**Kick-off: walking toy puppy with a corded battery handset**

Toy shops want a soft puppy that a child of three or older can take for a walk indoors. The child holds the handset, and the cord doubles as the lead. We plan 60,000 a year.

What it must do:
- While one button is held, it walks forward, looks from side to side, wags its tail and gives voice. It stops when the button is let go.
- It walks at 50 mm/s or more on hard, level floors.
- It looks like a puppy from every side: black fur, white muzzle and ears, a collar and a bell.

Limits:
- The dog is at most 270 mm long with its tail and 190 mm high with its head raised.
- The handset fits within 160 x 50 x 65 mm, button included.
- At least 0.75 m of cord lies between them. A tug on it must not reach any electrical joint.
- Dog, handset and cells together weigh at most 850 g.
- Supply is 3 V from two D cells (IEC R20, up to 34.2 mm across and 61.5 mm long), carried in the handset. It draws about 1 W when walking.

Handling:
- A child leans on its back with 50 N or presses its nose down with 15 N, and nothing bends.
- Eyes, nose, ears and bell hold against a 90 N pull.
- Where a finger can get in beside a moving leg, at least 12 mm stays open.
- It must pass EN 71 and EN 62115.

We have moulding, sewing, press, wire, paint and assembly shops. Our suppliers cover castings, turned parts, gears, plating, woodwork, rubber, foam, printed circuits, motors and packaging.

---

**What the brief comes down to**

The two cells weigh 280 g. Without them the dog weighs about 3 to 4 N, so I size the walk for 4 N. Three loads matter: 50 N on the back, 15 N on a nose that stands far ahead of the neck, and a motor stalled by a child's hand.

**Making one motor do everything**

1. *One motor.* Separate motors for legs, head and tail would add weight and cost, and would drift out of step. With one motor, every movement keeps step with the legs.

2. *Motor lengthwise, on a crown gear.* The frame is 25 mm wide outside and 24 mm inside. A size 130 motor is 25 mm long without its shaft, so it can't lie across. It lies along the body, and its 8-tooth pinion drives a 36-tooth crown. Two 10:36 steps follow, so the ratio is 36/8 x 3.6² = 58.3. At 7,000 rpm the crankshaft turns at 120 rpm.

3. *Torque.* At 60% efficiency, 0.6 mN m at the motor gives 0.6 x 58.3 x 0.6 = 21 mN m at the cranks. Stalled, 2.6 mN m gives 91 mN m, which puts 91/9 = 10 N on the output gear's teeth. The middle gear is nylon and its neighbours are acetal, as unlike plastics wear each other less. Motor and crown both bear on the left frame side, so the frame's width doesn't alter the depth of their mesh.

**Walking without falling over**

4. *Rocking legs on one-way rollers.* Legs that lift would leave the dog balancing on two feet. Here all four heels stay on the floor. Each has an 11 mm PVC roller with ten saw teeth and a pawl: it can grip as the leg swings back, and rolls as it swings forward.

5. *Stride.* A crank pin with 4 mm throw works in a slot above each front pivot, 16 mm from pivot to crankshaft. That swings the leg 14° each way. The roller is 42 mm below the pivot, so a step is 2 x 42 x sin 14° = 20 mm. The ratchet can lose one tooth, 11π/10 = 3.5 mm. Two steps a turn and two turns a second give about 66 mm/s.

6. *Push.* The crank pin gives 21/4 = 5.2 N at mid-stroke. With the pin at its lowest, 12 mm above the pivot, the heel gets 5.2 x 12/42 = 1.5 N. Riding up the arc takes at most 4 x tan 14° = 1 N, and that comes at the end of the swing, where the crank has most leverage.

7. *Hind legs.* A strip link joins each hind leg to the front leg on its side, below one pivot and above the other. Diagonal legs therefore move together without a second crankshaft. The hind legs' steps are shorter, 2 x 31 x sin 12° = 13 mm, so the front legs do the pulling and the hind rollers mostly roll along.

8. *Leg strength.* If two feet take the 50 N and the dog's weight, each bears 27 N. The tread's middle is 7.25 mm from the middle of the leg's sheet. Over the 7.5 mm lug, 1.2 mm thick, that gives 27 x 7.25 / (7.5 x 1.2²/6) = 109 MPa, below the 140 MPa at which DC01 may yield. But the roller rivet's 3.1 mm hole leaves only 4.4 mm of the lug, and the whole moment there would give 185 MPa.

**Head, tail and voice from the legs**

9. *Head.* A fork on the left front leg swings an idler, and the idler's slot turns the neck yoke about 24° each way. The head rocks on a pin in the yoke, and a finger under it rides on a cam at the frame's front, so turning to one side also lifts the nose. A 15 N press about 100 mm ahead of the pin levers on that cam, 11.75 mm ahead. It pulls the neck upward with 15 x (100/11.75 - 1) = 113 N. A 16 mm penny washer under the 0.5 mm deck spreads this.

10. *Tail and voice.* A fork on the right hind leg turns the tail's 3 mm wire, which has a 5 mm head to blunt its tip. A rod from the right crank rocks a plate that squeezes a bought bellows squeaker.

**A soft skin over hard works**

11. *Body.* Moulded half shells would need much thicker walls beside the legs. I draw the shells from 0.2 mm tinplate and close them with their own tabs. Plush is glued over them, and felt tape covers the tin's lower edge. The belly plate's notches leave 12 mm beyond the swing of the legs' shanks.

12. *Head.* It needs deep bosses down to its bracket, which sheet can't give, so it is two polystyrene mouldings with 1.2 mm walls. Eyes and nose have stems bitten by lock washers and glued.

**A handset for small hands**

13. *Cells end to end.* Side by side they need 68.4 mm of width, over the 50 mm limit. Turned crosswise, they leave only 3.5 mm of the 65 mm for contacts and walls. In line they take 123 mm of a 137 mm case. The case and lid are 0.3 mm tinplate with facets, brushed edges and paint.

14. *Circuit.* Current runs from the plus contact through a resettable fuse and a leaf switch to the motor, and back through a thermal cut-out to the minus spring. A stalled motor draws about the fuse's 0.8 A trip current, so the fuse alone may act slowly and let the motor overheat, and a smaller fuse could trip on a plain walk. The cut-out is therefore glued under the motor's can; it opens at 70 °C and resets itself. Fibre keeps both poles off the steel case. The leaf pushes the button out and opens the circuit.

15. *Cord.* It is a twisted pair. Grommets protect it at the handset, the back and the frame's deck. A crimped stop inside the handset and another under the deck take its pull.

**How the pieces are made**

- Frame, belly plate, strap, legs, links, levers and handset sheet: stamped, and folded where they aren't flat. The body shells and bell are drawn.
- Axles, pins and rivets: headed from wire, but the lid's hinge pin is only cut and pointed. Gear shafts and crankshaft: headed brass, knurled under the gears.
- Motor pinion: turned and hobbed brass. Cranks: die-cast zinc, with a flat in a blind bore that sets them 180° apart.
- Gears, rollers, head shells, eyes, nose and button: injection moulded, with draft on the gears' hubs, the head's bosses and the button's cap.
- Paws: moulded rubber with a socket for the leg's barbed tongue.
- Plush: stretched over pads and trimmed. Felt, leather and fibre: die-cut.
- Bought: motor, capacitor, fuse, thermal cut-out, bellows, retainers, washers, spacers, grommets, cord stops, felt tape, split ring, bell ball, cord and cells.

**Order of assembly**

1. Rivet yoke and idler to the bare left frame, while there is room for an anvil.
2. Glue the thermal cut-out to the motor. Lay in crown, motor, strap and the other shafts. Fit the deck's grommet and cord stop, and solder the leads.
3. Close the right frame, press on the cranks, and add belly plate and tail.
4. Fit the legs on their axles, then voice and head bracket. Run the works at 3 V.
5. Close the shells, then add coats, bib, tail sleeve, paws and cuffs.
6. Lock the eyes into the open head halves and close these on the bracket. Add muzzle, ears, collar and bell.
7. Build the handset, solder the cord's other end into it and fit the cells.

Cells change through the hinged lid. The dog's works are closed for life.

**Check against the brief**

- 60,000 a year: not shown yet; the repeated pieces come from dies and moulds, but the hours for sewing and assembly have to be worked out.
- Walk, look, wag, voice, stop on release: provided; to be tested together.
- Speed: met by calculation, 66 mm/s at 7,000 motor rpm against the 50 mm/s asked; that speed under load is to be tested.
- Looks: met as drawn; to be judged again with the coat cut back round the feet.
- Dog's size: met, about 242 mm long and under 170 mm high with the head raised (limits 270 and 190 mm).
- Handset: met, about 139 x 45 x 57 mm over studs, hinge and button (limit 160 x 50 x 65 mm).
- Cord: length met, about 0.9 m against 0.75 m. It has a stop at each end; a pull test must show that the crimps don't slip.
- Mass: estimated at 675 g; heavy plush could bring it to about 770 g. To be weighed.
- Supply: met, two D cells; 3 V x 0.3 A = 0.9 W.
- 50 N on the back: legs met by calculation except at the roller rivet's hole. How much of the moment crosses it must be worked out, and the lug widened if that passes 140 MPa; shells and tabs to be tested.
- 15 N on the nose: to be tested; I estimate that the bracket bears 20 N. But the neck's 113 N gives the yoke 113/2 x 1.6 / (6 x 0.8²/6) = 141 MPa at its washer's edge, just past the 140 MPa at which DC01 may yield, so the yoke needs thicker sheet first.
- 90 N pulls: to be tested.
- 12 mm beside the legs: met at the belly plate's notches; missed at the feet: the hind ones swing back, and the front ones forward, to within a few millimetres of the coat's lower edge, and the front ones also come within 10 mm of the belly plate and the bib. Before release, coat, shells, bib and belly plate must be cut back round the feet, so that 12 mm stays open through the whole swing, with felt tape along the tin's new edge; more of the legs will show. The cut takes away the belly plate's front tabs, which carry the shells, so the gear frame must hold the shells there, above the paws.
- EN 71 and EN 62115: to be tested.

Weak spots:
- The centre of mass is only about 7.5 to 11 mm behind the front rollers, so a push from behind can tip the dog. This stays open: the front rollers must move forward, or weight must move back.
- The hind paws clear the floor by under 2 mm, so carpet will stop it; the brief asks for hard floors only.
- Only the plush limits the head upward; the yoke or bracket still needs a stop for this.
The thermal cut-out's 70 °C is still to be tested before release: stalled runs on fresh and half-spent cells must show that the motor stays cool enough, and a long walk must show that the cut-out stays closed.

The line of the cut round the feet and the gear frame's new holds for the shells have still to be worked out. The model doesn't have these changes yet: its coat, shells, bib and belly plate aren't cut back round the feet, and the belly plate's front tabs still carry the shells.

design.py (build123d, millimetres) builds the pieces and their assembly, and ends with product, the parts list, where each made piece names the folder of its shop programs. Its other words: bodies: what moves as one, the first standing still; joins: how the copies of a body hold; joints: a tree, each at 0 in the pose drawn; flexible: thin and springy; rattles: tumbles in a closed room; stops: copies that meet at the end of a range; loops: pins that close a linkage; couples: gears, screws, belts and cables; followers: pushed along until they touch; springs: their two ends; cables: drawn only; order: each copy with the way it comes from, and how far; show: about six seconds of the product at work; along: threaded on before the wire is fixed; pushed: stays until it is moved on; slings: cloth or cord fast to two bodies; bends: pressed aside as the other moves; in_place: wound, tied or threaded where it sits; yearly: how many are made in a year; spec: the ratings, loads, sizes and flows of such a product; drives: what moves each axis; balances: it walks, flies, swims or balances; tolerances: datums, sizes and fits that matter, by piece. Part 1 of 3:

FILE: design.py
"""A plush walking toy dog with a corded battery handset.

The dog looks along -X and its left side is -Y. The works are laid out in the chassis frame, whose
z = 0 is the hem of the coat and which stands nose up. The head has a frame of its own on the collar.
"""
import math
from collections import namedtuple
from functools import cache

from build123d import *


def sin(angle):
    return math.sin(math.radians(angle))


def cos(angle):
    return math.cos(math.radians(angle))


def tan(angle):
    return math.tan(math.radians(angle))


def heading(x, y):
    return math.degrees(math.atan2(y, x))


def polar(length, angle):
    return Vector(length * cos(angle), length * sin(angle))


TOP, FOOT = (Align.CENTER, Align.CENTER, Align.MAX), (Align.CENTER, Align.CENTER, Align.MIN)

# ---------------------------------------------------------------- stance
PITCH = 10  # the body stands nose up
HEM_HEIGHT = 32  # of the chassis origin, under the chest
HOVER = 0.26
CHASSIS = Pos(0, 0, HEM_HEIGHT) * Rot(0, PITCH, 0)

# ---------------------------------------------------------------- coat and shells
# A form is a blend of rounded masses: centre x and z, half length, width and height, tilt, fullness (2 is an ellipsoid).
# It is lofted from pole to pole, along the line from its middle through the point "pole".
Mass = namedtuple("Mass", "x z length width height tilt fullness", defaults=(0, 2))
Form = namedtuple("Form", "masses middle pole blend")
PILE = 3  # plush, with its pile
NECK_X, NECK_Z, NECK_R = 17, 55, 29  # the ball on which the head moves
NECK_CUT = 76.5  # the coat is open above this, inside the head
BODY = Form((
    Mass(NECK_X, NECK_Z, NECK_R, NECK_R, NECK_R),
    Mass(22, 16, 32, 33, 29, fullness=2.4),  # chest
    Mass(46, 17, 30, 45, 37),  # shoulders
    Mass(78, 26, 68, 38, 52, fullness=2.4),  # barrel
    Mass(112, 10, 33, 55, 58, fullness=2.3),  # haunches
), (78, 24), (0, 24), 11)
BIB = Form((Mass(17, 8, 24, 22.5, 26, fullness=2.1), Mass(40, 4, 30, 13.5, 19, fullness=2.2)), (26, 3), (80, 10), 8)  # the chest's fur hangs down between the legs
NOSE_AIM = (-69, 0, 61.5)
HEAD = Form((
    Mass(3, 29, 36, 42, 41.5, 30, 2.2),  # skull
    Mass(-46, 39, 33, 30.5, 24.5, 45, 2.6),  # muzzle
    Mass(-16, 18, 23, 37, 18),  # cheeks
    Mass(0, -2, 30, 30, 14),  # throat
), (-20, 26), NOSE_AIM[::2], 12)
TIN = 0.2  # body shells
SHELL_HEM = 3.5  # the tin's cut edge
TAPE_FOOT, TAPE_W, TAPE_T = 1.8, 5, 1  # felt tape inside that edge
LAP = 0.25  # the left shell lies this far inside the right one, so that its tabs slide under
SEAM_TABS = (0, 84, 152, 180)  # degrees about the body's middle, from the rump over the back
SEAM_BAR, SEAM_WINDOW = 2.5, 4  # the right shell's bar along the seam, and the window behind it through which a tab is folded back
HEAD_WALL = 1.2
COLLAR_TILT, COLLAR_RISE = 47, 12  # the head's frame on the neck ball
MUZZLE_SEAM = -26.5  # white in front of it, black behind
HEAD_BOSSES = ((-15, 29), (-29, 35))  # from the nod pin
BOSS_D, BOSS_PEG, NOSE_PAD = 7, 5, 1.6
BOSS_L, BOSS_DRAFT = 40, 0.5  # they run out through the wall
RIB_T, RIB_SLOPE, RIB_ROOT_R = 0.9, 50, 0.6  # the bosses' ribs: their edge, their slope off a boss, and the radius at their roots
RIB_START, WEB_START = 2, 12  # from the bracket: the ribs across each boss, and the web through both
DRAFT, SHUT_OFF = 1, 3.5

# ---------------------------------------------------------------- face and trim
EYE_D, EYE_H, EYE_AIM = 10.5, 5, (-21.5, 12.5, 55)
NOSE_W, NOSE_H, NOSE_DEEP = 16, 11.5, 6.5
STEM_D, STEM_HOLE, STEM_L, TRIM_WALL = 3, 3.2, 8, 1.5
LOCK_D, LOCK_SINK, LOCK_RISE = 10, 0.9, 0.4  # lock washers: the nose's sinks into the cloth's back, and an eye's rim holds it off the hollow wall
SINK = 1  # how far the trim lies in the pile
TONGUE_W, TONGUE_L, TONGUE_T, TONGUE_AIM = 8.5, 6.5, 2, (-77, 0, 48)
EAR_ROOT, EAR_ALONG, EAR_FACE = (7, -29.6, 66.1), (0.26, -0.68, -0.69), (-0.2, -0.73, 0.65)
EAR_PILE, EAR_MIDDLE, EAR_WEB = 2, (41, -4), 0.6
# The roll round an ear's edge: along, across, and the radius of the room inside it.
EAR_ROLL = ((1, -3.5, 2.4), (2.5, -0.5, 2.6), (7, 1.2, 2.8), (20, 3, 3.4), (38, 5.5, 3.8), (54, 7.5, 3.6), (61.5, 0.5, 3.4), (59, -11, 3.2), (53, -22, 2.8), (43.5, -30, 2.2), (35, -26.5, 1.6), (28, -17, 1.4), (20, -9.8, 1.8), (7, -8, 2.2), (2.5, -6.5, 2.3))
COLLAR_R, COLLAR_W, COLLAR_T = 30, 5, 1
BELL_D, BELL_T, BELL_LAP, BELL_SKIRT = 17, 0.3, 2.2, 0.75
BELL_HOLE, BELL_SLIT, BELL_SLIT_ANGLE = 4, 1, 44
BELL_ROUND, BELL_DROOP, BELL_FACING = 26, -12, -5  # its place on the collar, left of the chin, how it lies against the fur, and the way its slit runs
PELLET_D = 6  # half as wide again as the bell's holes
RING_D, RING_WIRE, RING_T, RING_THICK, RING_STEP = 8, 0.8, 0.6, 1.24, 40  # split ring: its wire, both turns, and the arc of its step
RING_HOLE, RING_SPAN = 2, 2.3  # the two holes for it
TAIL_X, TAIL_WIRE, TAIL_FOOT, TAIL_KNEE, TAIL_LEAN, TAIL_L, TAIL_BEND_R = 118, 3, 3, 71, 20, 57, 6
TAIL_FULL = 5.5  # half width of the sleeve's hollow
TAIL_HEAD, TAIL_HEAD_H = 5, 2  # blunts the wire's tip

# ---------------------------------------------------------------- gear frame
FRAME_T, FRAME_Y = 0.5, 12.5  # sheet, and half width outside
FRAME_IN = FRAME_Y - FRAME_T
FRAME_FRONT, FRAME_REAR = 5, 125
BELLY_Z, BELLY_T = 7, 0.5
FRAME_FOOT = BELLY_Z + BELLY_T
DECK = 48.5  # underside
DECK_TOP = DECK + FRAME_T
DECKS = ((8, 64), (79, 123))
BELLY_TABS = (13, 76)  # the body's weight comes onto the belly plate here, beside tabs of the frame
DECK_TABS, FOOT_TABS = (NECK_X, 56, 83, 108), (*BELLY_TABS, 121)
END_FLANGE, END_TAB, END_WINDOW = (14, 45), 28, 15
RUMP_POST_W, RUMP_POST_PLAY = 14, 0.1  # the rear flange rises to carry the rump
TAB_W, TAB_L, TAB_PLAY = 3, 2.5, 0.2
BELLY_NOTCHES = ((20, 68), (84, 127))  # the legs swing in these, and stay a finger's 12 mm from their ends
BELLY_SPINE, BELLY_GAP = 15.5, 0.8
RUN = 0.1  # play of a shaft in a punched hole

# ---------------------------------------------------------------- motor and gears
MODULE, PRESSURE_ANGLE, BACKLASH, SHIFT, TOPPED = 0.5, 20, 0.08, 0.35, 1.2  # pinions are topped at 1.2 modules, to keep a land
MOTOR_TEETH, PINION_TEETH, WHEEL_TEETH = 8, 10, 36
CENTRES = MODULE * (PINION_TEETH + WHEEL_TEETH) / 2
RATIO = WHEEL_TEETH / MOTOR_TEETH * (WHEEL_TEETH / PINION_TEETH) ** 2
FRONT_X, HIND_X, AXLE_Z = 42, 103, 22
CRANK_RISE, THROW = 16, 4
GEAR_Z = AXLE_Z + CRANK_RISE
MIDDLE_X, CROWN_X = FRONT_X + CENTRES, FRONT_X + 2 * CENTRES
MOTOR_X = CROWN_X + 16
MOTOR_D, MOTOR_FLATS, MOTOR_L, MOTOR_CAP, MOTOR_TABS = 20.1, 15.1, 25, 5, 3  # size 130 can
MOTOR_SHAFT, MOTOR_SHAFT_L, MOTOR_BOSS, MOTOR_BOSS_H, MOTOR_POLES = 2, 9, 6.1, 1.6, 6.6
MOTOR_Y = MOTOR_FLATS / 2 - FRAME_IN
CUTOUT_L, CUTOUT_W, CUTOUT_T, CUTOUT_SPAN = 20, 7.5, 3.5, 3.9  # the thermal cut-out under the can, and between its leads
CUTOUT_X, CUTOUT_Z = MOTOR_X + CUTOUT_L, GEAR_Z - MOTOR_D / 2 - CUTOUT_T / 2  # where its leads come out
MOTOR_TORQUE, MOTOR_STALL, MOTOR_RPM, EFFICIENCY = 0.0006, 0.0026, 7000, 0.6  # N m; rpm when walking; of the whole train
STRAP_W, STRAP_NOTCH = 9.6, 6.2  # it passes 1.6 from the motor's terminals
MOTOR_PINION_L, MOTOR_PINION_BORE, PINION_LEAD = 4, 1.98, 0.25
SHAFT_D, AXLE_D, PRESS = 2, 3, 0.06
END_PLAY, GEAR_PLAY, CROWN_PLAY = 0.2, 0.3, 0.05
HUB_END = FRAME_IN - GEAR_PLAY
# The crown lies between the motor's shaft and the left frame side, and its thrust holds it there. Motor and crown bear on the same
# plate, so the frame's width doesn't enter the depth of their mesh.
CROWN_PITCH = MODULE * (MOTOR_TEETH / 2 + SHIFT) - MOTOR_Y  # the plane of its teeth, left of the middle
CROWN_IN, CROWN_OUT, CROWN_WEB, CROWN_HUB_D = 8.6, 9.7, 1.3, 6.5
GEAR_FACE, PINION_FACE, HUB_D, OUTPUT_HUB_D = 2, 4.5, 4, 6
SHAFT_BODY_D, SEAT, SEAT_END = 2.8, -1.5, 4.5  # the small gears are pressed up to their shafts' shoulders, and grip from there to here
OUTPUT_Y, OUTPUT_END, COLLAR_D, COLLAR_L = 2, 10, 4, 0.8  # the output gear, and the crankshaft's collar on which it stops
LEAD_IN = 0.3
CRANK_PIN_D, CRANK_T, CRANK_PIN_L, CRANK_HUB_D = 2.5, 3.4, 4.4, 7
CRANK_FLAT, CRANK_SEAT = 1, 2.7  # the shaft's flats, from its axis; the depth of the crank's blind bore

# ---------------------------------------------------------------- legs
LEG_T, LINK_T, SPACER_L = 1.2, 0.8, 4
LEG_Y = FRAME_Y + SPACER_L + 0.05  # inner face
LEG_OUT = LEG_Y + LEG_T
LEG_MID = LEG_Y + LEG_T / 2
LEG_W = 9
SWING = heading(CRANK_RISE, THROW)  # of the front legs, with the cranks level
LINK_FRONT, LINK_HIND, LINK_W = 12, 14, 6
LINK_LEAN = math.degrees(math.asin((LINK_FRONT + LINK_HIND) / (HIND_X - FRONT_X)))
LINK_L = (HIND_X - FRONT_X) * cos(LINK_LEAN)
RIVET_D, RIVET_TAIL, RIVET_HEAD, RIVET_HEAD_H, RIVET_SHOULDER = 3, 2, 5, 0.8, 1.1
UPSET, UPSET_H = 1.5, 0.4  # a set tail is this many diameters wide, and this high
FLOAT = 0.15  # of a riveted link over the leg
ROLLER_D, ROLLER_L, TREAD_W = 11, 9, 5
ROLLER_PIN, ROLLER_TAIL, ROLLER_LUG = 4, 3, 7.5  # the roller's rivet, and the leg round it
RATCHET_TEETH, RATCHET_D, RATCHET_ROOT, RATCHET_W = 10, 9, 7, 2
PAWL_PIVOT, PAWL_HUB = (8.5, 8.5), 3  # from the roller's axis
GUARD_L, GUARD_W, GUARD_WAY = 7.8, 2, 262  # the pawl's second finger
# A foot, with its leg swung back: the bridge's two ends along the paw and its height, from the roller's axis; the paw's slope, track and splay.
Foot = namedtuple("Foot", "start end rise slope track splay paw")
FRONT_FOOT = Foot(-11, -5, 8.8, 8, 29.2, 5, 35)
HIND_FOOT = Foot(12, 18, 2.8, 9, 41.5, 18.5, 34)
PAW_W, PAW_H, PAW_SOLE, ANKLE_W, ANKLE_H = 20, 9.5, 1, 13, 6.5  # heights from the mould seam
PAW_RIM, PAD_H, TOE_PAD, BALL_PAD = 0.3, 1.5, (5, 3.4), (6, 9)  # the sole stands out at the seam, and has four pads
CUFF_L, CUFF_T, CUFF_W, CUFF_LOW, CUFF_HIGH, CUFF_R, CUFF_EDGE_R = 5, 0.3, 11.6, -0.6, 6, 4.5, 0.8  # the steel band round the ankle, inside
CUFF_SQUEEZE, CUFF_GAP = 0.2, 0.2
SOCKET_W, SOCKET_L, SOCKET_Z, SOCKET_NECK, BARB_L = 8, 10, 2, 5.6, 4.5  # the leg's barbed tongue goes in here
PAW_GAP = 0.5  # between the ankle and the bridge
FORK_W, FORK_TINE, ARM_W = 3.8, 2.5, 2.5

# ---------------------------------------------------------------- neck, tail and voice
LEVER_T, WASHER_T, WASHER_D, WASHER_BORE = 0.8, 1, 10, 5.3
POST_D, POST_TAIL, POST_HEAD, POST_SHOULDER = 5, 3.5, 8, 2
NECK_TAIL, BACKING_BORE, BACKING_D, BACKING_T = 4, 4.3, 16, 1.2  # a penny washer under the deck spreads the neck rivet's pull
SMALL_WASHER, TAIL_LEVER_T = (3.2, 7, 0.5), 1  # ISO 7089 M3
IDLER_Z, TAIL_LEVER_Z = DECK_TOP + WASHER_T, DECK_TOP + SMALL_WASHER[2]
ARM_L, ARM_LEAD = 20.5, 2  # the levers' arms, and their tapered tips, onto which the legs' forks slide
YOKE_ARM, YOKE_Y, YOKE_L = 13.1, 7, 14
NOD_Z = 58
BRACKET_T, BRACKET_R, BRACKET_Y, BRACKET_DROP, BRACKET_NOSE, BRACKET_ARM, FINGER_L, FINGER_W = 1.5, 1, 6, 5.2, 9.5, 5.5, 15, 3
CAM_W, CAM_RISE, CAM_LOW, CAM_HIGH = 18, 2.1, 3.6, 7.4  # one ramp, from the left of the middle to the right
BELLOWS_HINGE, ROD_PIN = (70, 56), (42, 52.5)
BELLOWS_X, BELLOWS_D, BELLOWS_WAIST, BELLOWS_PLEATS, BELLOWS_T, BELLOWS_TOP = 95, 28, 23, 3, 0.3, 61
BELLOWS_END, REED_D, REED_BORE, REED_L, BELLOWS_PAD = 1, 7, 4, 3, 18  # the squeaker's end boards and reed tube, and the plate's pad on it
CHEEK_LEFT, CHEEK_RIGHT = FRAME_IN - END_PLAY, LEG_OUT + 0.4  # outsides of the plate's cheeks: the left one lies inside the frame
GROMMET_X, GROMMET_HOLE, GROMMET_BORE, GROMMET_D, GROMMET_F, GROMMET_GROOVE = 57, 4.2, 2.8, 6, 1, 0.6
ANCHOR_X, ANCHOR_Y = 58, 6.5  # the cord passes the deck here, and a stop under it takes the cord's pull

# ---------------------------------------------------------------- handset
CASE_L, CASE_W, CASE_H, CASE_T = 137, 42, 45, 0.3
CASE_FLAT, CASE_FACET, CASE_BEND_R = 14.8, 54, 5.6  # half the floor to its corner, and the slope of the facet beside it
FLAP_ROOT, RELIEF, EAR_W = 21, 0.8, 8  # the end flaps, and the ears behind them that the studs hold
HINGE_X, KNUCKLE_L, LID_KNUCKLE_L, HINGE_PIN_D, CURL = 44, 34, 8, 2, 290
LID_GAP = 0.6  # at the end flaps and along the hinge: the lid shuts on its far wall
CELL_D, CELL_L, CELL_NUB_D, CELL_NUB_H = 34.2, 61.5, 9, 1.5  # IEC R20, size D
CLIP_T, CLIP_W, CLIP_R, CLIP_LIP, CLIP_CREST, CLIP_FLARE, CLIP_X = 0.4, 14, 2, 30, 1, 60, 22
LINER_T, LINER_L, LINER_LIP = 0.5, 68, 3  # card between the clips and the cells' cans
STUD_D, STUD_Y, STUD_Z, STUD_HEAD, STUD_GRIP = 3, 15.5, -7, 4.5, 1.2
SPRING_WIRE, SPRING_D, SPRING_COILS, SPRING_FREE = 0.8, 11, 3, 15  # the minus contact
KEY_R, KEY_HOLE, KEY_W = 7, 3, 2.7  # a toe of each cell contact stands in a hole of its insulator, so that it can't turn
FIBRE_T, LEAF_T = 1, 0.2
FUSE_R, FUSE_SPAN = 19.4, 5  # from the cells' axis, and between its leads
HOUSING_X, HOUSING_L, HOUSING_W, HOUSING_H, HOUSING_T, HOUSING_TABS = 122, 29, 19, 7.5, 0.4, (118.5, 126)
BUTTON_X, BUTTON_D, BUTTON_H, BUTTON_TRAVEL, BUTTON_WALL = 126, 10, 4, 2, 1.2
LEAF_ROOT, LEAF_KNEE, LEAF_W, LEAF_TIP, FIXED_X, NIB_L = 111.8, 2.3, 9, 4, 128.5, 2
TAN_X, RED_X, WIRE_Y, STOP_D, STOP_L = 115.5, 132.5, -6.5, 5, 2.5  # holes for two wires, and the cord's stops
CATCH_T, CATCH_W, CATCH_Z, CATCH_SLOPE = 0.3, 7, 5, 35
CORD_D, CORD_TWIST, CORD_Y = 1.3, 16, -5.8
HANDSET_AT, HANDSET_TURN = (-6.5, 91), 91
CORD_WAY = ((-29, 182, 7), (-47, 170, 15), (-62, 158, 16), (-84, 142, 10), (-87, 123, 5), (-66, 101, 2), (-51, 93, 2), (-44, 88, 8), (-27, 84, 14), (-12, 82, 20), (5, 82, 32), (11, 86, 48),
            (-6, 92, 61), (-30, 96, 62), (-46, 98, 58), (-60, 100, 50), (-76, 105, 45), (-98, 140, 42), (-92, 205, 47), (-58, 244, 50), (-20, 250, 41), (25, 238, 20), (52, 180, 14), (64, 110, 45), (68, 58, 88), (69, 26, 108), (69, 7, 110))

# ---------------------------------------------------------------- the pose
IDLER_TURN = heading(LEG_MID, (IDLER_Z + LEVER_T / 2 - AXLE_Z) * tan(SWING))
HEAD_TURN = math.degrees(math.asin((FRONT_X - NECK_X) * sin(IDLER_TURN) / YOKE_ARM)) - IDLER_TURN


def hind_swing(front):
    """The hind leg's angle that the side link gives for this angle of the front leg."""
    to_pin = polar(LINK_FRONT, LINK_LEAN - 90 - front) - Vector(HIND_X - FRONT_X, 0)
    corner = math.degrees(math.acos((LINK_HIND ** 2 + to_pin.length ** 2 - LINK_L ** 2) / (2 * LINK_HIND * to_pin.length)))
    return 90 + LINK_LEAN - (heading(to_pin.X, to_pin.Y) % 360 - corner)


HIND_FORWARD, HIND_BACK = hind_swing(-SWING), hind_swing(SWING)
TAIL_FORK = Vector(TAIL_X - HIND_X, TAIL_LEVER_Z + TAIL_LEVER_T / 2 - AXLE_Z)


def tail_turn(hind):
    """The tail's angle for this angle of the right hind leg."""
    return heading(LEG_MID, TAIL_FORK.X - TAIL_FORK.X / cos(hind) - TAIL_FORK.Y * tan(hind))


TAIL_TURN = tail_turn(HIND_BACK)


# ================================================================ sculpted forms
def inside(form, x, y, z):
    """Above 1 inside the form, under 1 outside it."""
    total = 0
    for m in form.masses:
        c, s = cos(m.tilt), sin(m.tilt)
        along, up = (x - m.x) * c - (z - m.z) * s, (x - m.x) * s + (z - m.z) * c
        size = abs(along / m.length) ** m.fullness + abs(y / m.width) ** m.fullness + abs(up / m.height) ** m.fullness
        total += (size + 1e-9) ** (-form.blend / m.fullness)
    return total


def skin_point(form, start, way):
    """Where a line from inside the form leaves it, and the outward normal there."""
    start, way = tuple(Vector(start)), tuple(Vector(way).normalized())
    near, far = 0, 120
    while far - near > 1e-6:
        half = (near + far) / 2
        near, far = (half, far) if inside(form, *(p + half * w for p, w in zip(start, way))) > 1 else (near, half)
    x, y, z = (p + near * w for p, w in zip(start, way))
    slope = [inside(form, x - i, y - j, z - k) - inside(form, x + i, y + j, z + k) for i, j, k in ((0.01, 0, 0), (0, 0.01, 0), (0, 0, 0.01))]
    return Vector(x, y, z), Vector(slope).normalized()


def middle(form):
    return Vector(form.middle[0], 0, form.middle[1])


def under_skin(form, depth, start, way):
    """The point on that line which lies depth under the skin, and the normal there."""
    start, way = Vector(start), Vector(way).normalized()
    aim = start
    for _ in range(8):
        point, normal = skin_point(form, aim, way)
        off = point - normal * depth - start
        aim -= off - way * off.dot(way)
    return point - normal * depth, normal


@cache
def skin_ribs(form, ribs=64, spots=40):
    """Ribs of points and normals over the form's right half, from pole to pole."""
    long, wide, high = ((skin_point(form, middle(form), way)[0] - skin_point(form, middle(form), -Vector(way))[0]).length for way in ((1, 0, 0), (0, 1, 0), (0, 0, 1)))
    pole = heading((form.pole[0] - form.middle[0]) / long, (form.pole[1] - form.middle[1]) / high)

    def spot(along, over):
        flat = polar(cos(along), pole) + polar(sin(along) * cos(over), pole + 90)
        return skin_point(form, middle(form), (long * flat.X, wide * sin(along) * sin(over), high * flat.Y))

    return [[spot(180 * k / ribs, 180 * n / spots) for n in range(spots + 1)] for k in range(ribs + 1)]


def block(x=(-200, 200), y=(-200, 200), z=(-200, 200)):
    return Solid.make_box(x[1] - x[0], y[1] - y[0], z[1] - z[0], Plane((x[0], y[0], z[0])))


@cache
def skin(form, depth, side):
    """The surface that lies depth under a form's skin, on its right (side 1) or its left half (-1)."""
    if side < 0:
        return skin(form, depth, 1).mirror(Plane.XZ)
    start, *ribs, end = [[point - normal * depth for point, normal in rib] for rib in skin_ribs(form)]
    sections = [Wire([Edge.make_spline(rib, [(0, (rib[1] - rib[0]).length, 0), (0, -(rib[-2] - rib[-1]).length, 0)], parameters=list(range(len(rib))), scale=False)]) for rib in ribs]
    return Shell.make_loft([Vertex(*start[0]), *sections, Vertex(*end[0])]).face()


def rim(face):
    """Where a surface meets the middle plane."""
    return Wire([edge for edge in face.edges() if edge.length > 0.01 and abs((edge @ 0.5).Y) < 0.01])


def closed(face):
    return Solid(Shell([face, Face(rim(face))]))


@cache
def half_form(form, depth=0, side=1):
    return closed(skin(form, depth, side))


def whole_form(form, depth):
    return Solid(Shell([skin(form, depth, side) for side in (-1, 1)]))


def between(outer, inner):
    """The solid between two surfaces whose rims lie in one plane."""
    return Solid(Shell([*outer.faces(), *inner.faces(), Face(rim(outer), [rim(inner)])]))


def layer(form, depth, thick, side, within):
    """Half of a skin of even thickness, trimmed to a block."""
    with BuildPart() as part:
        add(between(skin(form, depth, side), skin(form, depth + thick, side)))
        add(within, mode=Mode.INTERSECT)
    return part.part


# ================================================================ sheet metal
# A bend starts at a point of the flat and runs toward "way"; a positive angle folds up.
Bend = namedtuple("Bend", "at way width angle radius kind", defaults=("fold",))
Flat = namedtuple("Flat", "sketch thick bends", defaults=((),))


def allowance(angle, radius, thick, kind="fold"):
    """The length of flat that a bend takes; a tab is turned over without being stretched."""
    return math.radians(abs(angle)) * (radius + thick * (0.5 if kind == "tab" or radius > 3 * thick else 0.43 if radius > thick else 0.38))


def bend_frame(bend):
    return Pos(*bend.at) * Rot(0, 0, bend.way)


def panels_of(flat, bends):
    """The flat panels between the bends, and each bent strip with the two panels that it joins."""
    lengths = [allowance(b.angle, b.radius, flat.thick, b.kind) for b in bends]
    zones = [bend_frame(b) * Pos(length / 2, 0) * Face.make_rect(length, b.width) for b, length in zip(bends, lengths)]
    panels = flat.sketch.cut(*zones).faces() if zones else flat.sketch.faces()
    strips = []
    for bend, zone, length in zip(bends, zones, lengths):
        step = polar(length / 2 + 0.02, bend.way)
        for strip in (flat.sketch & zone).faces():
            ends = [next((k for k, panel in enumerate(panels) if panel.is_inside(strip.center() + step * way)), None) for way in (-1, 1)]
            strips.append((bend, (bend_frame(bend).inverse() * strip).bounding_box(), *ends))
    return panels, strips


def folded(flat, tabs_set=True):
    """The sheet bent up from its flat; with tabs_set off, the tabs that are turned over at assembly stay straight."""
    panels, strips = panels_of(flat, [b for b in flat.bends if tabs_set or b.kind != "tab"])
    places = {k: Location() for k in range(len(panels)) if all(k != child for *_, child in strips)}
    solids = []
    for bend, box, parent, child in strips:
        centre = flat.thick + bend.radius if bend.angle > 0 else -bend.radius
        frame = places[parent] * bend_frame(bend)
        section = Face(Wire.make_polygon([(0, box.min.Y, 0), (0, box.max.Y, 0), (0, box.max.Y, flat.thick), (0, box.min.Y, flat.thick)]))
        solids.append(frame * Solid.revolve(section, abs(bend.angle), Axis((0, 0, centre), (0, -bend.angle, 0))))
        places[child] = frame * Pos(0, 0, centre) * Rot(0, -bend.angle, 0) * Pos(-box.size.X, 0, -centre) * bend_frame(bend).inverse()
    solids += [places[k] * Solid.extrude(panel, (0, 0, flat.thick)) for k, panel in enumerate(panels)]
    with BuildPart() as sheet:
        add(solids)
    return sheet.part


def outline(corners, radius=0):
    """A face through corners (x, y) or (x, y, radius), rounded at each."""
    corners = [(Vector(c.X, c.Y), radius) if isinstance(c, Vector) else (Vector(c[0], c[1]), c[2] if len(c) > 2 else radius) for c in corners]
    if sum(a.cross(b).Z for (a, _), (b, _) in zip(corners, corners[1:] + corners[:1])) < 0:
        corners.reverse()
    ends, edges = [], []
    for (before, _), (at, r), (after, _) in zip(corners[-1:] + corners, corners, corners[1:] + corners[:1]):
        back, on = (before - at).normalized(), (after - at).normalized()
        half = back.get_angle(on) / 2
        ends.append((at + back * (r / tan(half)), at + on * (r / tan(half))))
        if r:
            edges.append(Edge.make_three_point_arc(ends[-1][0], at + (back + on).normalized() * (r / sin(half) - r), ends[-1][1]))
    edges += [Edge.make_line(a[1], b[0]) for a, b in zip(ends, ends[1:] + ends[:1])]
    face = Face(Wire(edges))
    return face if face.normal_at().Z > 0 else -face


def bar(start, end, width):
    """A strip with round ends between two points."""
    start, end = Vector(start), Vector(end)
    with BuildSketch() as strip:
        with Locations((start + end) / 2):
            SlotCenterToCenter((end - start).length, width, rotation=heading((end - start).X, (end - start).Y))
    return strip.face()


def disc(at, d):
    return Pos(at) * Face(Wire.make_circle(d / 2))


def tongue(at, way, length, width, radius=0.5):
    """A strip with rounded end corners, running from a point toward "way"; it reaches 1 back into what carries it."""
    return Pos(*at) * Rot(0, 0, way) * outline([(-1, -width / 2), (length, -width / 2, radius), (length, width / 2, radius), (-1, width / 2)])


def tab(root, way, through, thick, side, width=TAB_W, angle=90):
    """A tab that passes through a sheet and is turned over behind it: its face and its bend."""
    radius = thick / 2
    straight = through - radius * tan(angle / 2)
    start = Vector(root) + polar(straight, way)
    return tongue(root, way, straight + allowance(angle, radius, thick, "tab") + TAB_L - radius, width), Bend((start.X, start.Y), way, width + 0.2, angle * side, radius, "tab")


def slot_size(thick, width=TAB_W):
    return width + TAB_PLAY, thick + 2 * TAB_PLAY


# ================================================================ body: coat and shells
SHELL_DEPTH = {-1: PILE + TIN + LAP, 1: PILE}


def coat_half(side):
    return layer(BODY, 0, SHELL_DEPTH[side], side, block(z=(0, NECK_CUT)))


def hem_tape(side):
    """Stuck inside a shell's hem and closed under it against the coat, so that the tin's cut edge lies between felt and plush."""
    depth = SHELL_DEPTH[side]
    with BuildPart() as tape:
        add(layer(BODY, depth, TIN + TAPE_T, side, block(z=(TAPE_FOOT, TAPE_FOOT + TAPE_W))))
        add(layer(BODY, depth - 1, 1 + TIN, side, block(z=(SHELL_HEM, SHELL_HEM + TAPE_W))), mode=Mode.SUBTRACT)
    return tape.part


def make_left_hem_tape():
    return hem_tape(-1)


def make_right_hem_tape():
    return hem_tape(1)


def make_left_coat():
    return coat_half(-1)


def make_right_coat():
    return coat_half(1)


def make_bib():
    with BuildPart() as bib:
        add([layer(BIB, 0, PILE, side, block(z=(-50, 0))) for side in (-1, 1)])
    return bib.part


def make_bib_pad():
    """Fills the bib, and is glued under the belly plate."""
    with BuildPart() as pad:
        add(whole_form(BIB, PILE) & block(z=(-50, 0)))
        extrude(pad.faces().filter_by(GeomType.PLANE)[0], BELLY_Z, dir=(0, 0, 1))
    return pad.part


def seam_frames():
    """At each seam tab, on the left shell's inner face: X across the seam, Z outward."""
    spots = [skin_point(BODY, middle(BODY), (cos(angle), 0, sin(angle))) for angle in SEAM_TABS]
    return [Plane(point - normal * (SHELL_DEPTH[-1] + TIN), (0, 1, 0), normal) for point, normal in spots]


def seam_tab():
    """It slides straight under the right shell's bar; from outside it is lifted through the window and folded back over the bar."""
    r = (LAP + TIN) / 2
    return tongue((1, 0), 0, SEAM_BAR - 1 + allowance(180, r, TIN, "tab") + TAB_L, TAB_W), Bend((SEAM_BAR, 0), 0, TAB_W + 0.2, 180, r, "tab")


def rump_spot(depth, y=0):
    """That far under the fur, over the back of the frame."""
    return under_skin(BODY, depth, (FRAME_REAR, y, GEAR_Z), (0, 0, 1))


def grommet_frame():
    point, normal = under_skin(BODY, PILE + TIN + LAP / 2, (GROMMET_X, 0, GEAR_Z), (0, 0, 1))
    return Plane(point, (0, 1, 0), normal)


def seam_notches():
    """Room in the seam of the back for the cord's grommet, the tail, and the tab of the frame's post."""
    width, length = slot_size(FRAME_T)
    post = block((FRAME_REAR - (FRAME_T + length) / 2, FRAME_REAR + (length - FRAME_T) / 2), (-width / 2, width / 2), (DECK, NECK_CUT))
    return [Solid.make_cylinder(GROMMET_HOLE / 2, 8, grommet_frame().offset(-4)), Solid.make_cylinder(TAIL_WIRE / 2 + 1.5, NECK_CUT, Plane((TAIL_X, 0, DECK))), post]


def shell_piercings(side):
    """Slots for the belly plate's tabs and, in the right shell, windows for the seam tabs: each as a plane, a width and a height."""
    cuts = [(Plane((point.X, point.Y, BELLY_Z + BELLY_T / 2), (1, 0, 0), (0, side, 0)), TAB_W + TAB_PLAY, BELLY_T + 2 * TAB_PLAY) for point, _ in belly_spots(side)]
    if side > 0:
        cuts += [(Plane(p.from_local_coords((SEAM_BAR + SEAM_WINDOW / 2, 0, 0)), p.y_dir, p.z_dir), TAB_W + 2 * TAB_PLAY, SEAM_WINDOW) for p in seam_frames()]
    return cuts


def body_shell(side, tabs_set=True):
    with BuildPart() as shell:
        add(layer(BODY, SHELL_DEPTH[side], TIN, side, block(z=(SHELL_HEM, NECK_CUT))))
        for plane, width, height in shell_piercings(side):
            with Locations(plane):
                Box(width, height, 8, mode=Mode.SUBTRACT)
        add(seam_notches(), mode=Mode.SUBTRACT)
        if side < 0:
            face, bend = seam_tab()
            add([plane * folded(Flat(face, TIN, [bend]), tabs_set) for plane in seam_frames()])
    return shell.part


def make_left_shell(tabs_set=True):
    return body_shell(-1, tabs_set)


def make_right_shell():
    return body_shell(1)


def belly_spots(side):
    """Where the belly plate's tabs come out of a shell, and its normal there."""
    return [under_skin(BODY, SHELL_DEPTH[side], (x, 0, FRAME_FOOT), (0, side, 0)) for x in BELLY_TABS]


def flat_belly_plate():
    def edge(x):
        return x, round(under_skin(BODY, SHELL_DEPTH[-1] + TIN + BELLY_GAP, (x, 0, BELLY_Z), (0, 1, 0))[0].Y, 1)

    (a, b), (c, d) = BELLY_NOTCHES
    half = [(*edge(x), 4) for x in (-2, 4, 11)] + [(*edge(a), 2), (a, BELLY_SPINE, 2), (b, BELLY_SPINE, 2), (*edge(b), 2)]
    half += [(*edge((b + c) / 2), 8), (*edge(c), 2), (c, BELLY_SPINE, 2), (d, BELLY_SPINE, 5)]
    tabs = [tab((point.X, point.Y - 2 * side), 90 * side, 2 + TAB_W / 2 * abs(normal.X / normal.Y), BELLY_T, 1, angle=round(90 + heading(side * normal.Y, normal.Z))) for side in (-1, 1) for point, normal in belly_spots(side)]
    with BuildSketch() as flat:
        add(outline(half + [(x, -y, *r) for x, y, *r in half[::-1]]))
        add([face for face, _ in tabs])
        with Locations(*[(x, side * (FRAME_Y - FRAME_T / 2)) for x in FOOT_TABS for side in (-1, 1)]):
            Rectangle(*slot_size(FRAME_T), mode=Mode.SUBTRACT)
        with Locations((TAIL_X, 0)):
            Circle((TAIL_WIRE + RUN) / 2, mode=Mode.SUBTRACT)
    return Flat(flat.sketch, BELLY_T, [bend for _, bend in tabs])


def make_belly_plate(tabs_set=True):
    return folded(flat_belly_plate(), tabs_set)


# ================================================================ gear frame
SIDE_HOLES = [((FRONT_X, AXLE_Z), AXLE_D), ((HIND_X, AXLE_Z), AXLE_D), ((FRONT_X, GEAR_Z), AXLE_D), ((MIDDLE_X, GEAR_Z), SHAFT_D), ((CROWN_X, GEAR_Z), SHAFT_D), (BELLOWS_HINGE, AXLE_D)]
SIDE_WINDOWS = [((21, 28), 24), ((58, 21), 19), ((84, 20), 17), ((115, GEAR_Z), 11), ((115, 20), 11)]
STRAP_SLOTS = [(x, GEAR_Z + side * (STRAP_W + STRAP_NOTCH) / 4) for x in (MOTOR_X - FRAME_T / 2, MOTOR_X + MOTOR_L + FRAME_T / 2) for side in (-1, 1)]
PRONG_W = (STRAP_W - STRAP_NOTCH) / 2
CAM_Z = NOD_Z - BRACKET_DROP


def side_plate(front, rear, top, foot_side):
    """What the two sides share: the plate with the bellows ear, shaft holes, windows and the tabs for the belly plate."""
    tabs = [tab((x, FRAME_FOOT), -90, BELLY_T, FRAME_T, foot_side) for x in FOOT_TABS]
    with BuildSketch() as plate:
        add(outline([(front, FRAME_FOOT), (rear, FRAME_FOOT), (rear, top), (front, top)], 0.6))
        add(bar((BELLOWS_HINGE[0], GEAR_Z), BELLOWS_HINGE, 7))
        add([face for face, _ in tabs])
        for at, d in [(at, d + RUN) for at, d in SIDE_HOLES] + SIDE_WINDOWS:
            with Locations(at):
                Circle(d / 2, mode=Mode.SUBTRACT)
    return plate.face(), [bend for _, bend in tabs]


def flat_left_frame():
    r, span = FRAME_T, 2 * FRAME_IN
    turn = allowance(90, r, FRAME_T)
    reach = turn + span - r
    front, rear, top = FRAME_FRONT + FRAME_T + r, FRAME_REAR - FRAME_T - r, DECK - r
    deck_middle, cam_middle, post_middle = top + reach - FRAME_IN, front - reach + FRAME_IN, rear + reach - FRAME_IN
    plate, bends = side_plate(front + 0.6, rear - 0.6, top - 0.6, -1)
    low, high = END_FLANGE
    tabs = [tab((x, top + reach), 90, FRAME_T, FRAME_T, -1) for x in DECK_TABS]
    crest, shoulder = (round(rump_spot(SHELL_DEPTH[-1] + TIN + RUMP_POST_PLAY, y)[0].Z, 2) for y in (TAB_W / 2, RUMP_POST_W / 2))
    outside, normal = rump_spot(PILE)
    tabs.append(tab((post_middle, crest), 90, outside.Z - crest, FRAME_T, 1, angle=round(90 + heading(normal.Z, normal.X))))
    with BuildSketch() as flat:
        add(plate)
        add([tongue(((a + b) / 2, top), 90, reach, b - a) for a, b in DECKS])
        add([tongue((x, (low + high) / 2), way, reach, high - low) for x, way in ((front, 180), (rear, 0))])
        add([tongue((x, END_TAB), way, TAB_L, TAB_W) for x, way in ((front - reach, 180), (rear + reach, 0))])  # they stand in the right side's slots
        # the front flange rises into the cam on which the head's finger rides
        cam = [(CAM_W / 2, high - 1), (CAM_W / 2, CAM_Z, 1), (CAM_LOW, CAM_Z, 2), (-CAM_HIGH, CAM_Z + CAM_RISE, 2), (-CAM_W / 2, CAM_Z + CAM_RISE, 1), (-CAM_W / 2, high - 1)]
        add(outline([(cam_middle + u, *rest) for u, *rest in cam]))
        # the rear flange rises into a post: both shells lie on its shoulders, and its tab is turned over on their seam
        post = [(RUMP_POST_W / 2, high - 1), (RUMP_POST_W / 2, shoulder, 1), (TAB_W / 2, crest)]
        add(outline([(post_middle + side * u, *rest) for side in (1, -1) for u, *rest in post[::side]]))
        add([face for face, _ in tabs])
        add([disc((x, deck_middle), d + RUN) for x, d in ((NECK_X, NECK_TAIL), (FRONT_X, POST_TAIL), (TAIL_X, TAIL_WIRE))], mode=Mode.SUBTRACT)
        add([disc((ANCHOR_X, deck_middle + ANCHOR_Y), GROMMET_HOLE), *(disc((x, END_TAB), END_WINDOW) for x in (cam_middle, post_middle))], mode=Mode.SUBTRACT)
        with Locations((NECK_X + YOKE_ARM - 0.5, deck_middle)):
            SlotOverall(16, 5, rotation=90, mode=Mode.SUBTRACT)  # room for the tail of the yoke's pin
        with Locations(*STRAP_SLOTS):
            Rectangle(*slot_size(FRAME_T, PRONG_W), rotation=90, mode=Mode.SUBTRACT)
    flanges = [Bend(((a + b) / 2, top), 90, b - a + 0.2, -90, r) for a, b in DECKS]
    flanges += [Bend((x, (low + high) / 2), way, high - low + 0.2, -90, r) for x, way in ((front, 180), (rear, 0))]
    return Flat(flat.sketch, FRAME_T, flanges + bends + [bend for _, bend in tabs])


def make_left_frame(tabs_set=True):
    return folded(flat_left_frame(), tabs_set)


def flat_right_frame():
    plate, bends = side_plate(FRAME_FRONT - 1.5, FRAME_REAR + 1.5, DECK, 1)
    with BuildSketch() as flat:
        add(plate)
        add([tongue((x, DECK), 90, 2.2, 7, 1) for x in DECK_TABS])
        with Locations(*[(x, DECK + FRAME_T / 2) for x in DECK_TABS]):
            Rectangle(*slot_size(FRAME_T), mode=Mode.SUBTRACT)
        with Locations((FRAME_FRONT + FRAME_T / 2, END_TAB), (FRAME_REAR - FRAME_T / 2, END_TAB)):
            Rectangle(*slot_size(FRAME_T), rotation=90, mode=Mode.SUBTRACT)
    return Flat(flat.sketch, FRAME_T, bends)


def make_right_frame(tabs_set=True):
    return folded(flat_right_frame(), tabs_set)


def flat_motor_strap():
    r = FRAME_T
    start = MOTOR_L / 2 - r
    wall = start + allowance(90, r, FRAME_T) + MOTOR_FLATS - r
    tabs = [tab((end * wall, side * (STRAP_W - PRONG_W) / 2), 90 - 90 * end, FRAME_T, FRAME_T, -1, PRONG_W) for end in (-1, 1) for side in (-1, 1)]
    with BuildSketch() as flat:
        Rectangle(2 * wall, STRAP_W)
        add([bar((end * (wall - MOTOR_FLATS / 2), 0), (end * (wall + 5), 0), STRAP_NOTCH) for end in (-1, 1)], mode=Mode.SUBTRACT)  # forks round the motor's two bosses
        add([face for face, _ in tabs])
    return Flat(flat.sketch, FRAME_T, [Bend((end * start, 0), 90 - 90 * end, STRAP_W + 0.2, 90, r) for end in (-1, 1)] + [bend for _, bend in tabs])


def make_motor_strap(tabs_set=True):
    return folded(flat_motor_strap(), tabs_set)


# ================================================================ motor and gears
def make_motor():
    with BuildPart() as motor:
        for less, top, length in ((0, 0, MOTOR_L - MOTOR_CAP), (1, MOTOR_CAP - MOTOR_L, MOTOR_CAP)):  # can, end cap
            with BuildSketch(Plane.XY.offset(top)):
                Circle((MOTOR_D - less) / 2)
                Rectangle(MOTOR_D + 1, MOTOR_FLATS - less, mode=Mode.INTERSECT)
            extrude(amount=-length)
        fillet(motor.faces().sort_by(Axis.Z)[-1].edges(), 0.9)
        Cylinder(MOTOR_BOSS / 2, MOTOR_BOSS_H, align=FOOT)
        Cylinder(MOTOR_SHAFT / 2 + 0.02, 2 * MOTOR_BOSS_H + 2, mode=Mode.SUBTRACT)
        with Locations((0, 0, -MOTOR_L)):
            Cylinder(MOTOR_BOSS / 2, MOTOR_TABS / 2, align=TOP)  # rear bearing
        with Locations((-MOTOR_POLES, 0, -MOTOR_L), (MOTOR_POLES, 0, -MOTOR_L)):
            Box(0.4, 2, MOTOR_TABS, align=TOP)  # terminals
    return motor.part


def make_motor_shaft():
    with BuildPart() as shaft:
        with Locations((0, 0, MOTOR_SHAFT_L)):
            Cylinder(MOTOR_SHAFT / 2, MOTOR_SHAFT_L + MOTOR_BOSS_H + 0.9, align=TOP)
        chamfer(shaft.edges().group_by(Axis.Z)[-1], 0.2)
    return shaft.part


def leaded_disc(d, thick, span, stand, foot=0):
    """A disc part with two wire leads, whose ends lie span apart on z = 0, where they may be bent into feet."""
    with BuildPart() as part:
        with Locations(Plane.XZ * Pos(0, stand + d / 2)):
            Cylinder(d / 2, thick)
        fillet(part.edges().filter_by(GeomType.CIRCLE), thick / 3)
        with BuildSketch(Plane.XZ):
            add([bar((side * span / 2, 0.25), (side * d / 5, stand + d / 2), 0.5) for side in (-1, 1)])
        extrude(amount=0.25, both=True)
        if foot:
            with Locations((-span / 2, -foot / 2 + 0.25, 0), (span / 2, -foot / 2 + 0.25, 0)):
                Box(0.6, foot, 0.5, align=FOOT)
    return part.part


def make_capacitor():
    return leaded_disc(5, 2, 2 * MOTOR_POLES, 1.5)


def make_thermal_cutout():
    """In the motor's frame, under its can; the glue that beds it there is drawn with it."""
    with BuildPart() as cutout:
        with Locations((-MOTOR_D / 2 - CUTOUT_T, 0, 0)):
            Box(CUTOUT_T + 1, CUTOUT_W, CUTOUT_L, align=(Align.MIN, Align.CENTER, Align.MAX))
        Cylinder(MOTOR_D / 2 + 0.02, 2 * MOTOR_L, mode=Mode.SUBTRACT)
    return cutout.part


def tip_radius(count, shift):
    return MODULE * (count / 2 + min(1 + shift, TOPPED))


def teeth(count, shift):
    """An involute gear's outline, with a tooth on +X."""
    pitch = MODULE * count / 2
    base, tip, root = pitch * cos(PRESSURE_ANGLE), tip_radius(count, shift), pitch - MODULE * (1.25 - shift)

    def involute(radius):
        angle = math.acos(min(base / radius, 1))
        return math.tan(angle) - angle

    def half(radius):
        thick = MODULE * (math.pi / 2 + 2 * shift * tan(PRESSURE_ANGLE)) - BACKLASH
        return math.degrees(thick / (2 * pitch) + involute(pitch) - involute(radius))

    edges = []
    for k in range(count):
        at, after = 360 * k / count, 360 * (k + 1) / count
        flanks = [[polar(r, at + side * half(r)) for r in (root, (max(root, base) + tip) / 2, tip)] for side in (-1, 1)]
        edges += [Edge.make_three_point_arc(*flanks[0]), Edge.make_three_point_arc(flanks[0][2], polar(tip, at), flanks[1][2]), Edge.make_three_point_arc(*flanks[1][::-1])]
        edges.append(Edge.make_three_point_arc(flanks[1][0], polar(root, (at + after) / 2), polar(root, after - half(root))))
    return Face(Wire(edges))


def make_motor_pinion():
    with BuildPart() as pinion:
        with BuildSketch():
            add(teeth(MOTOR_TEETH, SHIFT))
        extrude(amount=MOTOR_PINION_L)
        with Locations((0, 0, MOTOR_PINION_L)):
            CounterSinkHole(MOTOR_PINION_BORE / 2, MOTOR_PINION_BORE / 2 + PINION_LEAD, counter_sink_angle=90)
    return pinion.part


def hub(start, end, d):
    """The hub behind a gear's teeth."""
    with BuildPart() as boss:
        with BuildSketch(Plane.XY.offset(start)):
            Circle(d / 2)
        extrude(amount=end - start, taper=0.8)
    return boss.part


def gear_bore(shaft, start, end):
    """A press fit from start to end, which opens out beyond that; and the lead-in at its mouth."""
    with BuildPart() as hole:
        Cylinder((shaft - PRESS) / 2, 2 * FRAME_Y)
        with BuildSketch(Plane.XY.offset(end)):
            Circle(shaft / 2)
        extrude(amount=FRAME_Y - end, taper=-0.8)
        with Locations((0, 0, start)):
            Cone((shaft + LEAD_IN) / 2, (shaft - PRESS) / 2, LEAD_IN, align=FOOT)
    return hole.part


def make_crown_gear():
    root = CROWN_PITCH + 1.25 * MODULE
    with BuildPart() as gear:
        with Locations((0, 0, root)):
            Cylinder(CROWN_OUT, CROWN_WEB, align=FOOT)
        with BuildPart(mode=Mode.PRIVATE) as tooth:
            with BuildSketch(Plane.YZ.offset(CROWN_IN)):
                Polygon((-0.55, root), (-0.14, root - 2.25 * MODULE), (0.14, root - 2.25 * MODULE), (0.55, root), align=None)
            extrude(amount=CROWN_OUT - CROWN_IN - 0.05, dir=(1, 0, 0))
        with PolarLocations(0, WHEEL_TEETH):
            add(tooth.part)
        with BuildSketch(Plane.XY.offset(root)):
            Circle(CROWN_HUB_D / 2)
        extrude(amount=SEAT + PINION_FACE - root, taper=0.8)
        with BuildSketch(Plane.XY.offset(SEAT)):
            add(teeth(PINION_TEETH, SHIFT), rotation=180 / PINION_TEETH)
        extrude(amount=PINION_FACE)
        add(hub(root + CROWN_WEB, FRAME_IN - CROWN_PLAY, HUB_D))
        add(gear_bore(SHAFT_D, SEAT, SEAT_END), mode=Mode.SUBTRACT)
    return gear.part

def make_middle_gear():
    with BuildPart() as gear:
        with BuildSketch(Plane.XY.offset(SEAT)):
            add(teeth(WHEEL_TEETH, -SHIFT))
        extrude(amount=GEAR_FACE)
        with BuildSketch(Plane.XY.offset(SEAT + GEAR_FACE)):
            add(teeth(PINION_TEETH, SHIFT), rotation=180 / PINION_TEETH)
        extrude(amount=PINION_FACE)
        add(hub(SEAT + GEAR_FACE + PINION_FACE, HUB_END, HUB_D))
        add(gear_bore(SHAFT_D, SEAT, SEAT_END), mode=Mode.SUBTRACT)
    return gear.part


def make_output_gear():
    with BuildPart() as gear:
        with BuildSketch(Plane.XY.offset(OUTPUT_Y)):
            add(teeth(WHEEL_TEETH, -SHIFT))
        extrude(amount=GEAR_FACE + 0.5)
        add(hub(OUTPUT_Y + GEAR_FACE + 0.5, OUTPUT_END, OUTPUT_HUB_D))
        fillet(gear.edges().filter_by(GeomType.CIRCLE).filter_by(lambda e: e.is_closed).sort_by(Axis.Z)[0], 1)
        add(gear_bore(AXLE_D, OUTPUT_Y, OUTPUT_END), mode=Mode.SUBTRACT)
    return gear.part


def turned(profile):
    """A round piece from its half section: corners (radius, height), or with a rounding as a third figure."""
    with BuildPart() as piece:
        with BuildSketch(Plane.XZ):
            add(outline(profile))
        revolve(axis=Axis.Z)
    return piece.part


def pin_profile(d, start, end):
    return [(0, start), (d / 2 - 0.3, start), (d / 2, start + 0.3), (d / 2, end - 0.3), (d / 2 - 0.3, end), (0, end)]


GEAR_KNURL = (SEAT + 0.7, SEAT_END - 0.5)  # under either gear


def stepped(plain, d, start, end):
    """A pin's profile with a thicker length."""
    r = plain[2][0]
    return plain[:3] + [(r, start), (d / 2, start, 0.1), (d / 2, end, 0.1), (r, end)] + plain[3:]


def gear_shaft_profile():
    """Its thick part bears on one frame side and stops the gear, whose hub bears on the other."""
    return stepped(pin_profile(SHAFT_D, -FRAME_Y - 1.2, FRAME_Y + 1.2), SHAFT_BODY_D, -HUB_END, SEAT)


def make_gear_shaft():
    return turned(gear_shaft_profile())


CRANK_Y = FRAME_Y + END_PLAY
CRANKSHAFT_END, FLAT_START = CRANK_Y + CRANK_SEAT, CRANK_Y - 0.1
OUTPUT_KNURL = (OUTPUT_Y + 0.7, OUTPUT_END - 0.5)  # it lies between the frame sides, and passes no bearing


def crankshaft_profile():
    return stepped(pin_profile(AXLE_D, -CRANKSHAFT_END, CRANKSHAFT_END), COLLAR_D, OUTPUT_Y - COLLAR_L, OUTPUT_Y)


def make_crankshaft():
    """The flats on its ends face opposite ways, and set the two cranks 180 degrees apart."""
    with BuildPart() as shaft:
        add(turned(crankshaft_profile()))
        with Locations(Rot(0, 0, 0), Rot(0, 180, 0)):
            with Locations((CRANK_FLAT, 0, FLAT_START)):
                Box(AXLE_D, AXLE_D, CRANK_T, align=(Align.MIN, Align.CENTER, Align.MIN), mode=Mode.SUBTRACT)
    return shaft.part


def make_crank():
    with BuildPart() as crank:
        with BuildSketch():
            add(bar((0, 0), (THROW - 1, 0), CRANK_HUB_D))
        extrude(amount=CRANK_T, taper=DRAFT)
        with Locations((THROW, 0, CRANK_T)):
            Cylinder(CRANK_PIN_D / 2, CRANK_PIN_L, align=FOOT)
        chamfer(crank.edges().group_by(Axis.Z)[-1], 0.3)
        with BuildSketch():  # a blind bore with a flat: the shaft's end stops on its floor
            Circle((AXLE_D - PRESS) / 2)
            split(bisect_by=Plane.YZ.offset(CRANK_FLAT - PRESS / 2), keep=Keep.BOTTOM)
        extrude(amount=CRANK_SEAT, mode=Mode.SUBTRACT)
        chamfer(crank.faces().sort_by(Axis.Z)[0].inner_wires()[0].edges(), LEAD_IN)
    return crank.part


# ================================================================ legs
def headed_profile(d, head, length):
    return [(0, RIVET_HEAD_H), (head / 2, RIVET_HEAD_H, 0.4), (head / 2, 0), (d / 2, 0), (d / 2, 0.3 - length), (d / 2 - 0.3, -length), (0, -length)]


AXLE_HEAD_Y = LEG_OUT + RUN


def axle_profile():
    return headed_profile(AXLE_D, 6, 2 * AXLE_HEAD_Y + 2.5)


def make_axle():
    return turned(axle_profile())


def nod_pin_profile():
    return headed_profile(SHAFT_D, 4, 2 * YOKE_Y + 2.5)


def make_nod_pin():
    return turned(nod_pin_profile())


def rivet_profile(d, head, shoulder, tail, grip, tail_set):
    """A shoulder rivet whose shoulder stands on z = 0; its tail passes the sheet below and is upset."""
    top = [(0, shoulder + RIVET_HEAD_H), (head / 2, shoulder + RIVET_HEAD_H, 0.4), (head / 2, shoulder), (d / 2, shoulder), (d / 2, 0), (tail / 2, 0)]
    if tail_set:
        return top + [(tail / 2, -grip), (UPSET * tail / 2, -grip), (UPSET * tail / 2, -grip - UPSET_H, 0.15), (0, -grip - UPSET_H)]
    return top + [(tail / 2, -grip - UPSET_H * UPSET ** 2), (0, -grip - UPSET_H * UPSET ** 2)]


LINK_RIVET = (RIVET_D, RIVET_HEAD, RIVET_SHOULDER, RIVET_TAIL, LEG_T)
YOKE_PIN = (RIVET_D, RIVET_HEAD, RIVET_SHOULDER + WASHER_T - LEVER_T, RIVET_TAIL, LEVER_T)
ROLLER_RIVET = (ROLLER_PIN, ROLLER_PIN + 2.5, ROLLER_L + 2 * FLOAT, ROLLER_TAIL, LEG_T)
POST_RIVET = (POST_D, POST_HEAD, POST_SHOULDER, POST_TAIL, FRAME_T)
NECK_RIVET = (POST_D, POST_HEAD, POST_SHOULDER, NECK_TAIL, FRAME_T + BACKING_T)


def make_link_rivet(tail_set=True):
    return turned(rivet_profile(*LINK_RIVET, tail_set))


def make_yoke_pin(tail_set=True):
    return turned(rivet_profile(*YOKE_PIN, tail_set))


def make_roller_rivet(tail_set=True):
    return turned(rivet_profile(*ROLLER_RIVET, tail_set))


def make_post_rivet(tail_set=True):
    return turned(rivet_profile(*POST_RIVET, tail_set))


def make_neck_rivet(tail_set=True):
    return turned(rivet_profile(*NECK_RIVET, tail_set))


def ring(bore, outside, thick):
    with BuildPart() as part:
        Cylinder(outside / 2, thick, align=FOOT)
        Cylinder(bore / 2, thick, align=FOOT, mode=Mode.SUBTRACT)
    return part.part


def make_spacer():
    return ring(3.2, 6, SPACER_L)


def make_washer():
    return ring(WASHER_BORE, WASHER_D, WASHER_T)


def make_backing_washer():
    return ring(BACKING_BORE, BACKING_D, BACKING_T)


def make_tail_washer():
    return ring(*SMALL_WASHER)


def retainer(shaft, outside):
    """A push-on retainer: a flat rim and a cone of sprung teeth that bite the shaft."""
    bite = shaft / 2 - 0.04
    return turned([(bite, 0.6), (shaft / 2 + 1, 0), (outside / 2, 0), (outside / 2, 0.2), (shaft / 2 + 1.05, 0.2), (bite, 0.85)])


def make_axle_retainer():
    return retainer(AXLE_D, 7)


def make_pin_retainer():
    return retainer(SHAFT_D, 6)


def make_lock_washer():
    return retainer(STEM_D, LOCK_D)


def foot_frame(axle_x, back, forward):
    """In the leg's flat: the roller's axis, with X level when the leg is swung back. The roller is lowest in the middle of the swing."""
    height = (CHASSIS * Pos(axle_x, 0, AXLE_Z)).position.Z - ROLLER_D / 2 - HOVER
    return Pos(polar(height / cos((forward - back) / 2), PITCH + (forward + back) / 2 - 90)) * Rot(0, 0, PITCH + back)


FRONT_HEEL, HIND_HEEL = foot_frame(FRONT_X, -SWING, SWING), foot_frame(HIND_X, HIND_BACK, HIND_FORWARD)
FRONT_PIN, HIND_PIN = polar(LINK_FRONT, LINK_LEAN - 90), polar(LINK_HIND, LINK_LEAN + 90)


def bridge_frame(heel, foot):
    """X runs back along the paw, in the middle of the bridge's sheet."""
    return heel * Rot(0, 0, foot.slope) * Pos(0, foot.rise)


def barbed(less=0):
    """One edge of the paw's tongue, from its tip to its neck, that much narrower: the barbs lie just in front of the cuff."""
    neck, barb = SOCKET_NECK / 2 - less, SOCKET_W / 2 - less
    return [(-SOCKET_L, neck - 0.6, 0.6), (BARB_L - SOCKET_L - 1, barb, 0.6), (BARB_L - SOCKET_L, barb, 0.4), (BARB_L - SOCKET_L, neck, 0.3)]


def both_edges(edge):
    return edge + [(x, -y, *rounding) for x, y, *rounding in edge[::-1]]


def flat_leg(heel, foot, upper, holes, side):
    """A leg about its axle, seen from the left: the shank, the lug for roller and pawl, and the bridge that folds outward and ends in the paw's tongue."""
    r, frame = LEG_T, bridge_frame(heel, foot)
    start = r + LEG_T / 2
    out = start - allowance(90, r, LEG_T) + r + LEG_OUT - foot.track  # the paw's middle, in the flat
    roller, pawl = heel.position, (heel * Pos(*PAWL_PIVOT)).position
    root = (foot.end - foot.start) / cos(foot.splay)  # of the tongue, on the bridge's rear edge
    knee = (frame * Pos(min(foot.start + LEG_W / 2, 0), start + 1 + LEG_W / 2)).position
    with BuildSketch() as flat:
        add([bar((0, 0), knee, LEG_W), bar(knee, pawl, 2 * PAWL_HUB), bar(roller, (frame * Pos(0, start + 4)).position, ROLLER_LUG)])
        if foot.start > 0:  # a bridge behind the roller hangs from the pawl's lug
            add(bar(pawl, (frame * Pos((foot.start + foot.end) / 2, start + 5)).position, 2 * PAWL_HUB - 0.2))
        add(frame * outline([(foot.start, start + 8, 1), (foot.start, out), (foot.end, out), (foot.end, start + 8, 4)]))
        add(frame * Pos(foot.start, out) * Rot(0, 0, foot.splay) * outline([(2, SOCKET_NECK / 2), *both_edges(barbed()[::-1]), (root - SOCKET_NECK / 2 * tan(foot.splay), -SOCKET_NECK / 2, 2), (root, 0)]))
        add(upper)
        add(holes, mode=Mode.SUBTRACT)
        Circle((AXLE_D + RUN) / 2, mode=Mode.SUBTRACT)
        add([disc(roller, ROLLER_TAIL + RUN), rivet_hole(pawl)], mode=Mode.SUBTRACT)
    at = (frame * Pos((foot.start + foot.end) / 2, start)).position
    return Flat(flat.sketch, LEG_T, [Bend((at.X, at.Y), frame.orientation.Z - 90, foot.end - foot.start + 0.2, -90 * side, r)])


def rivet_hole(at):
    return disc(at, RIVET_TAIL + RUN)
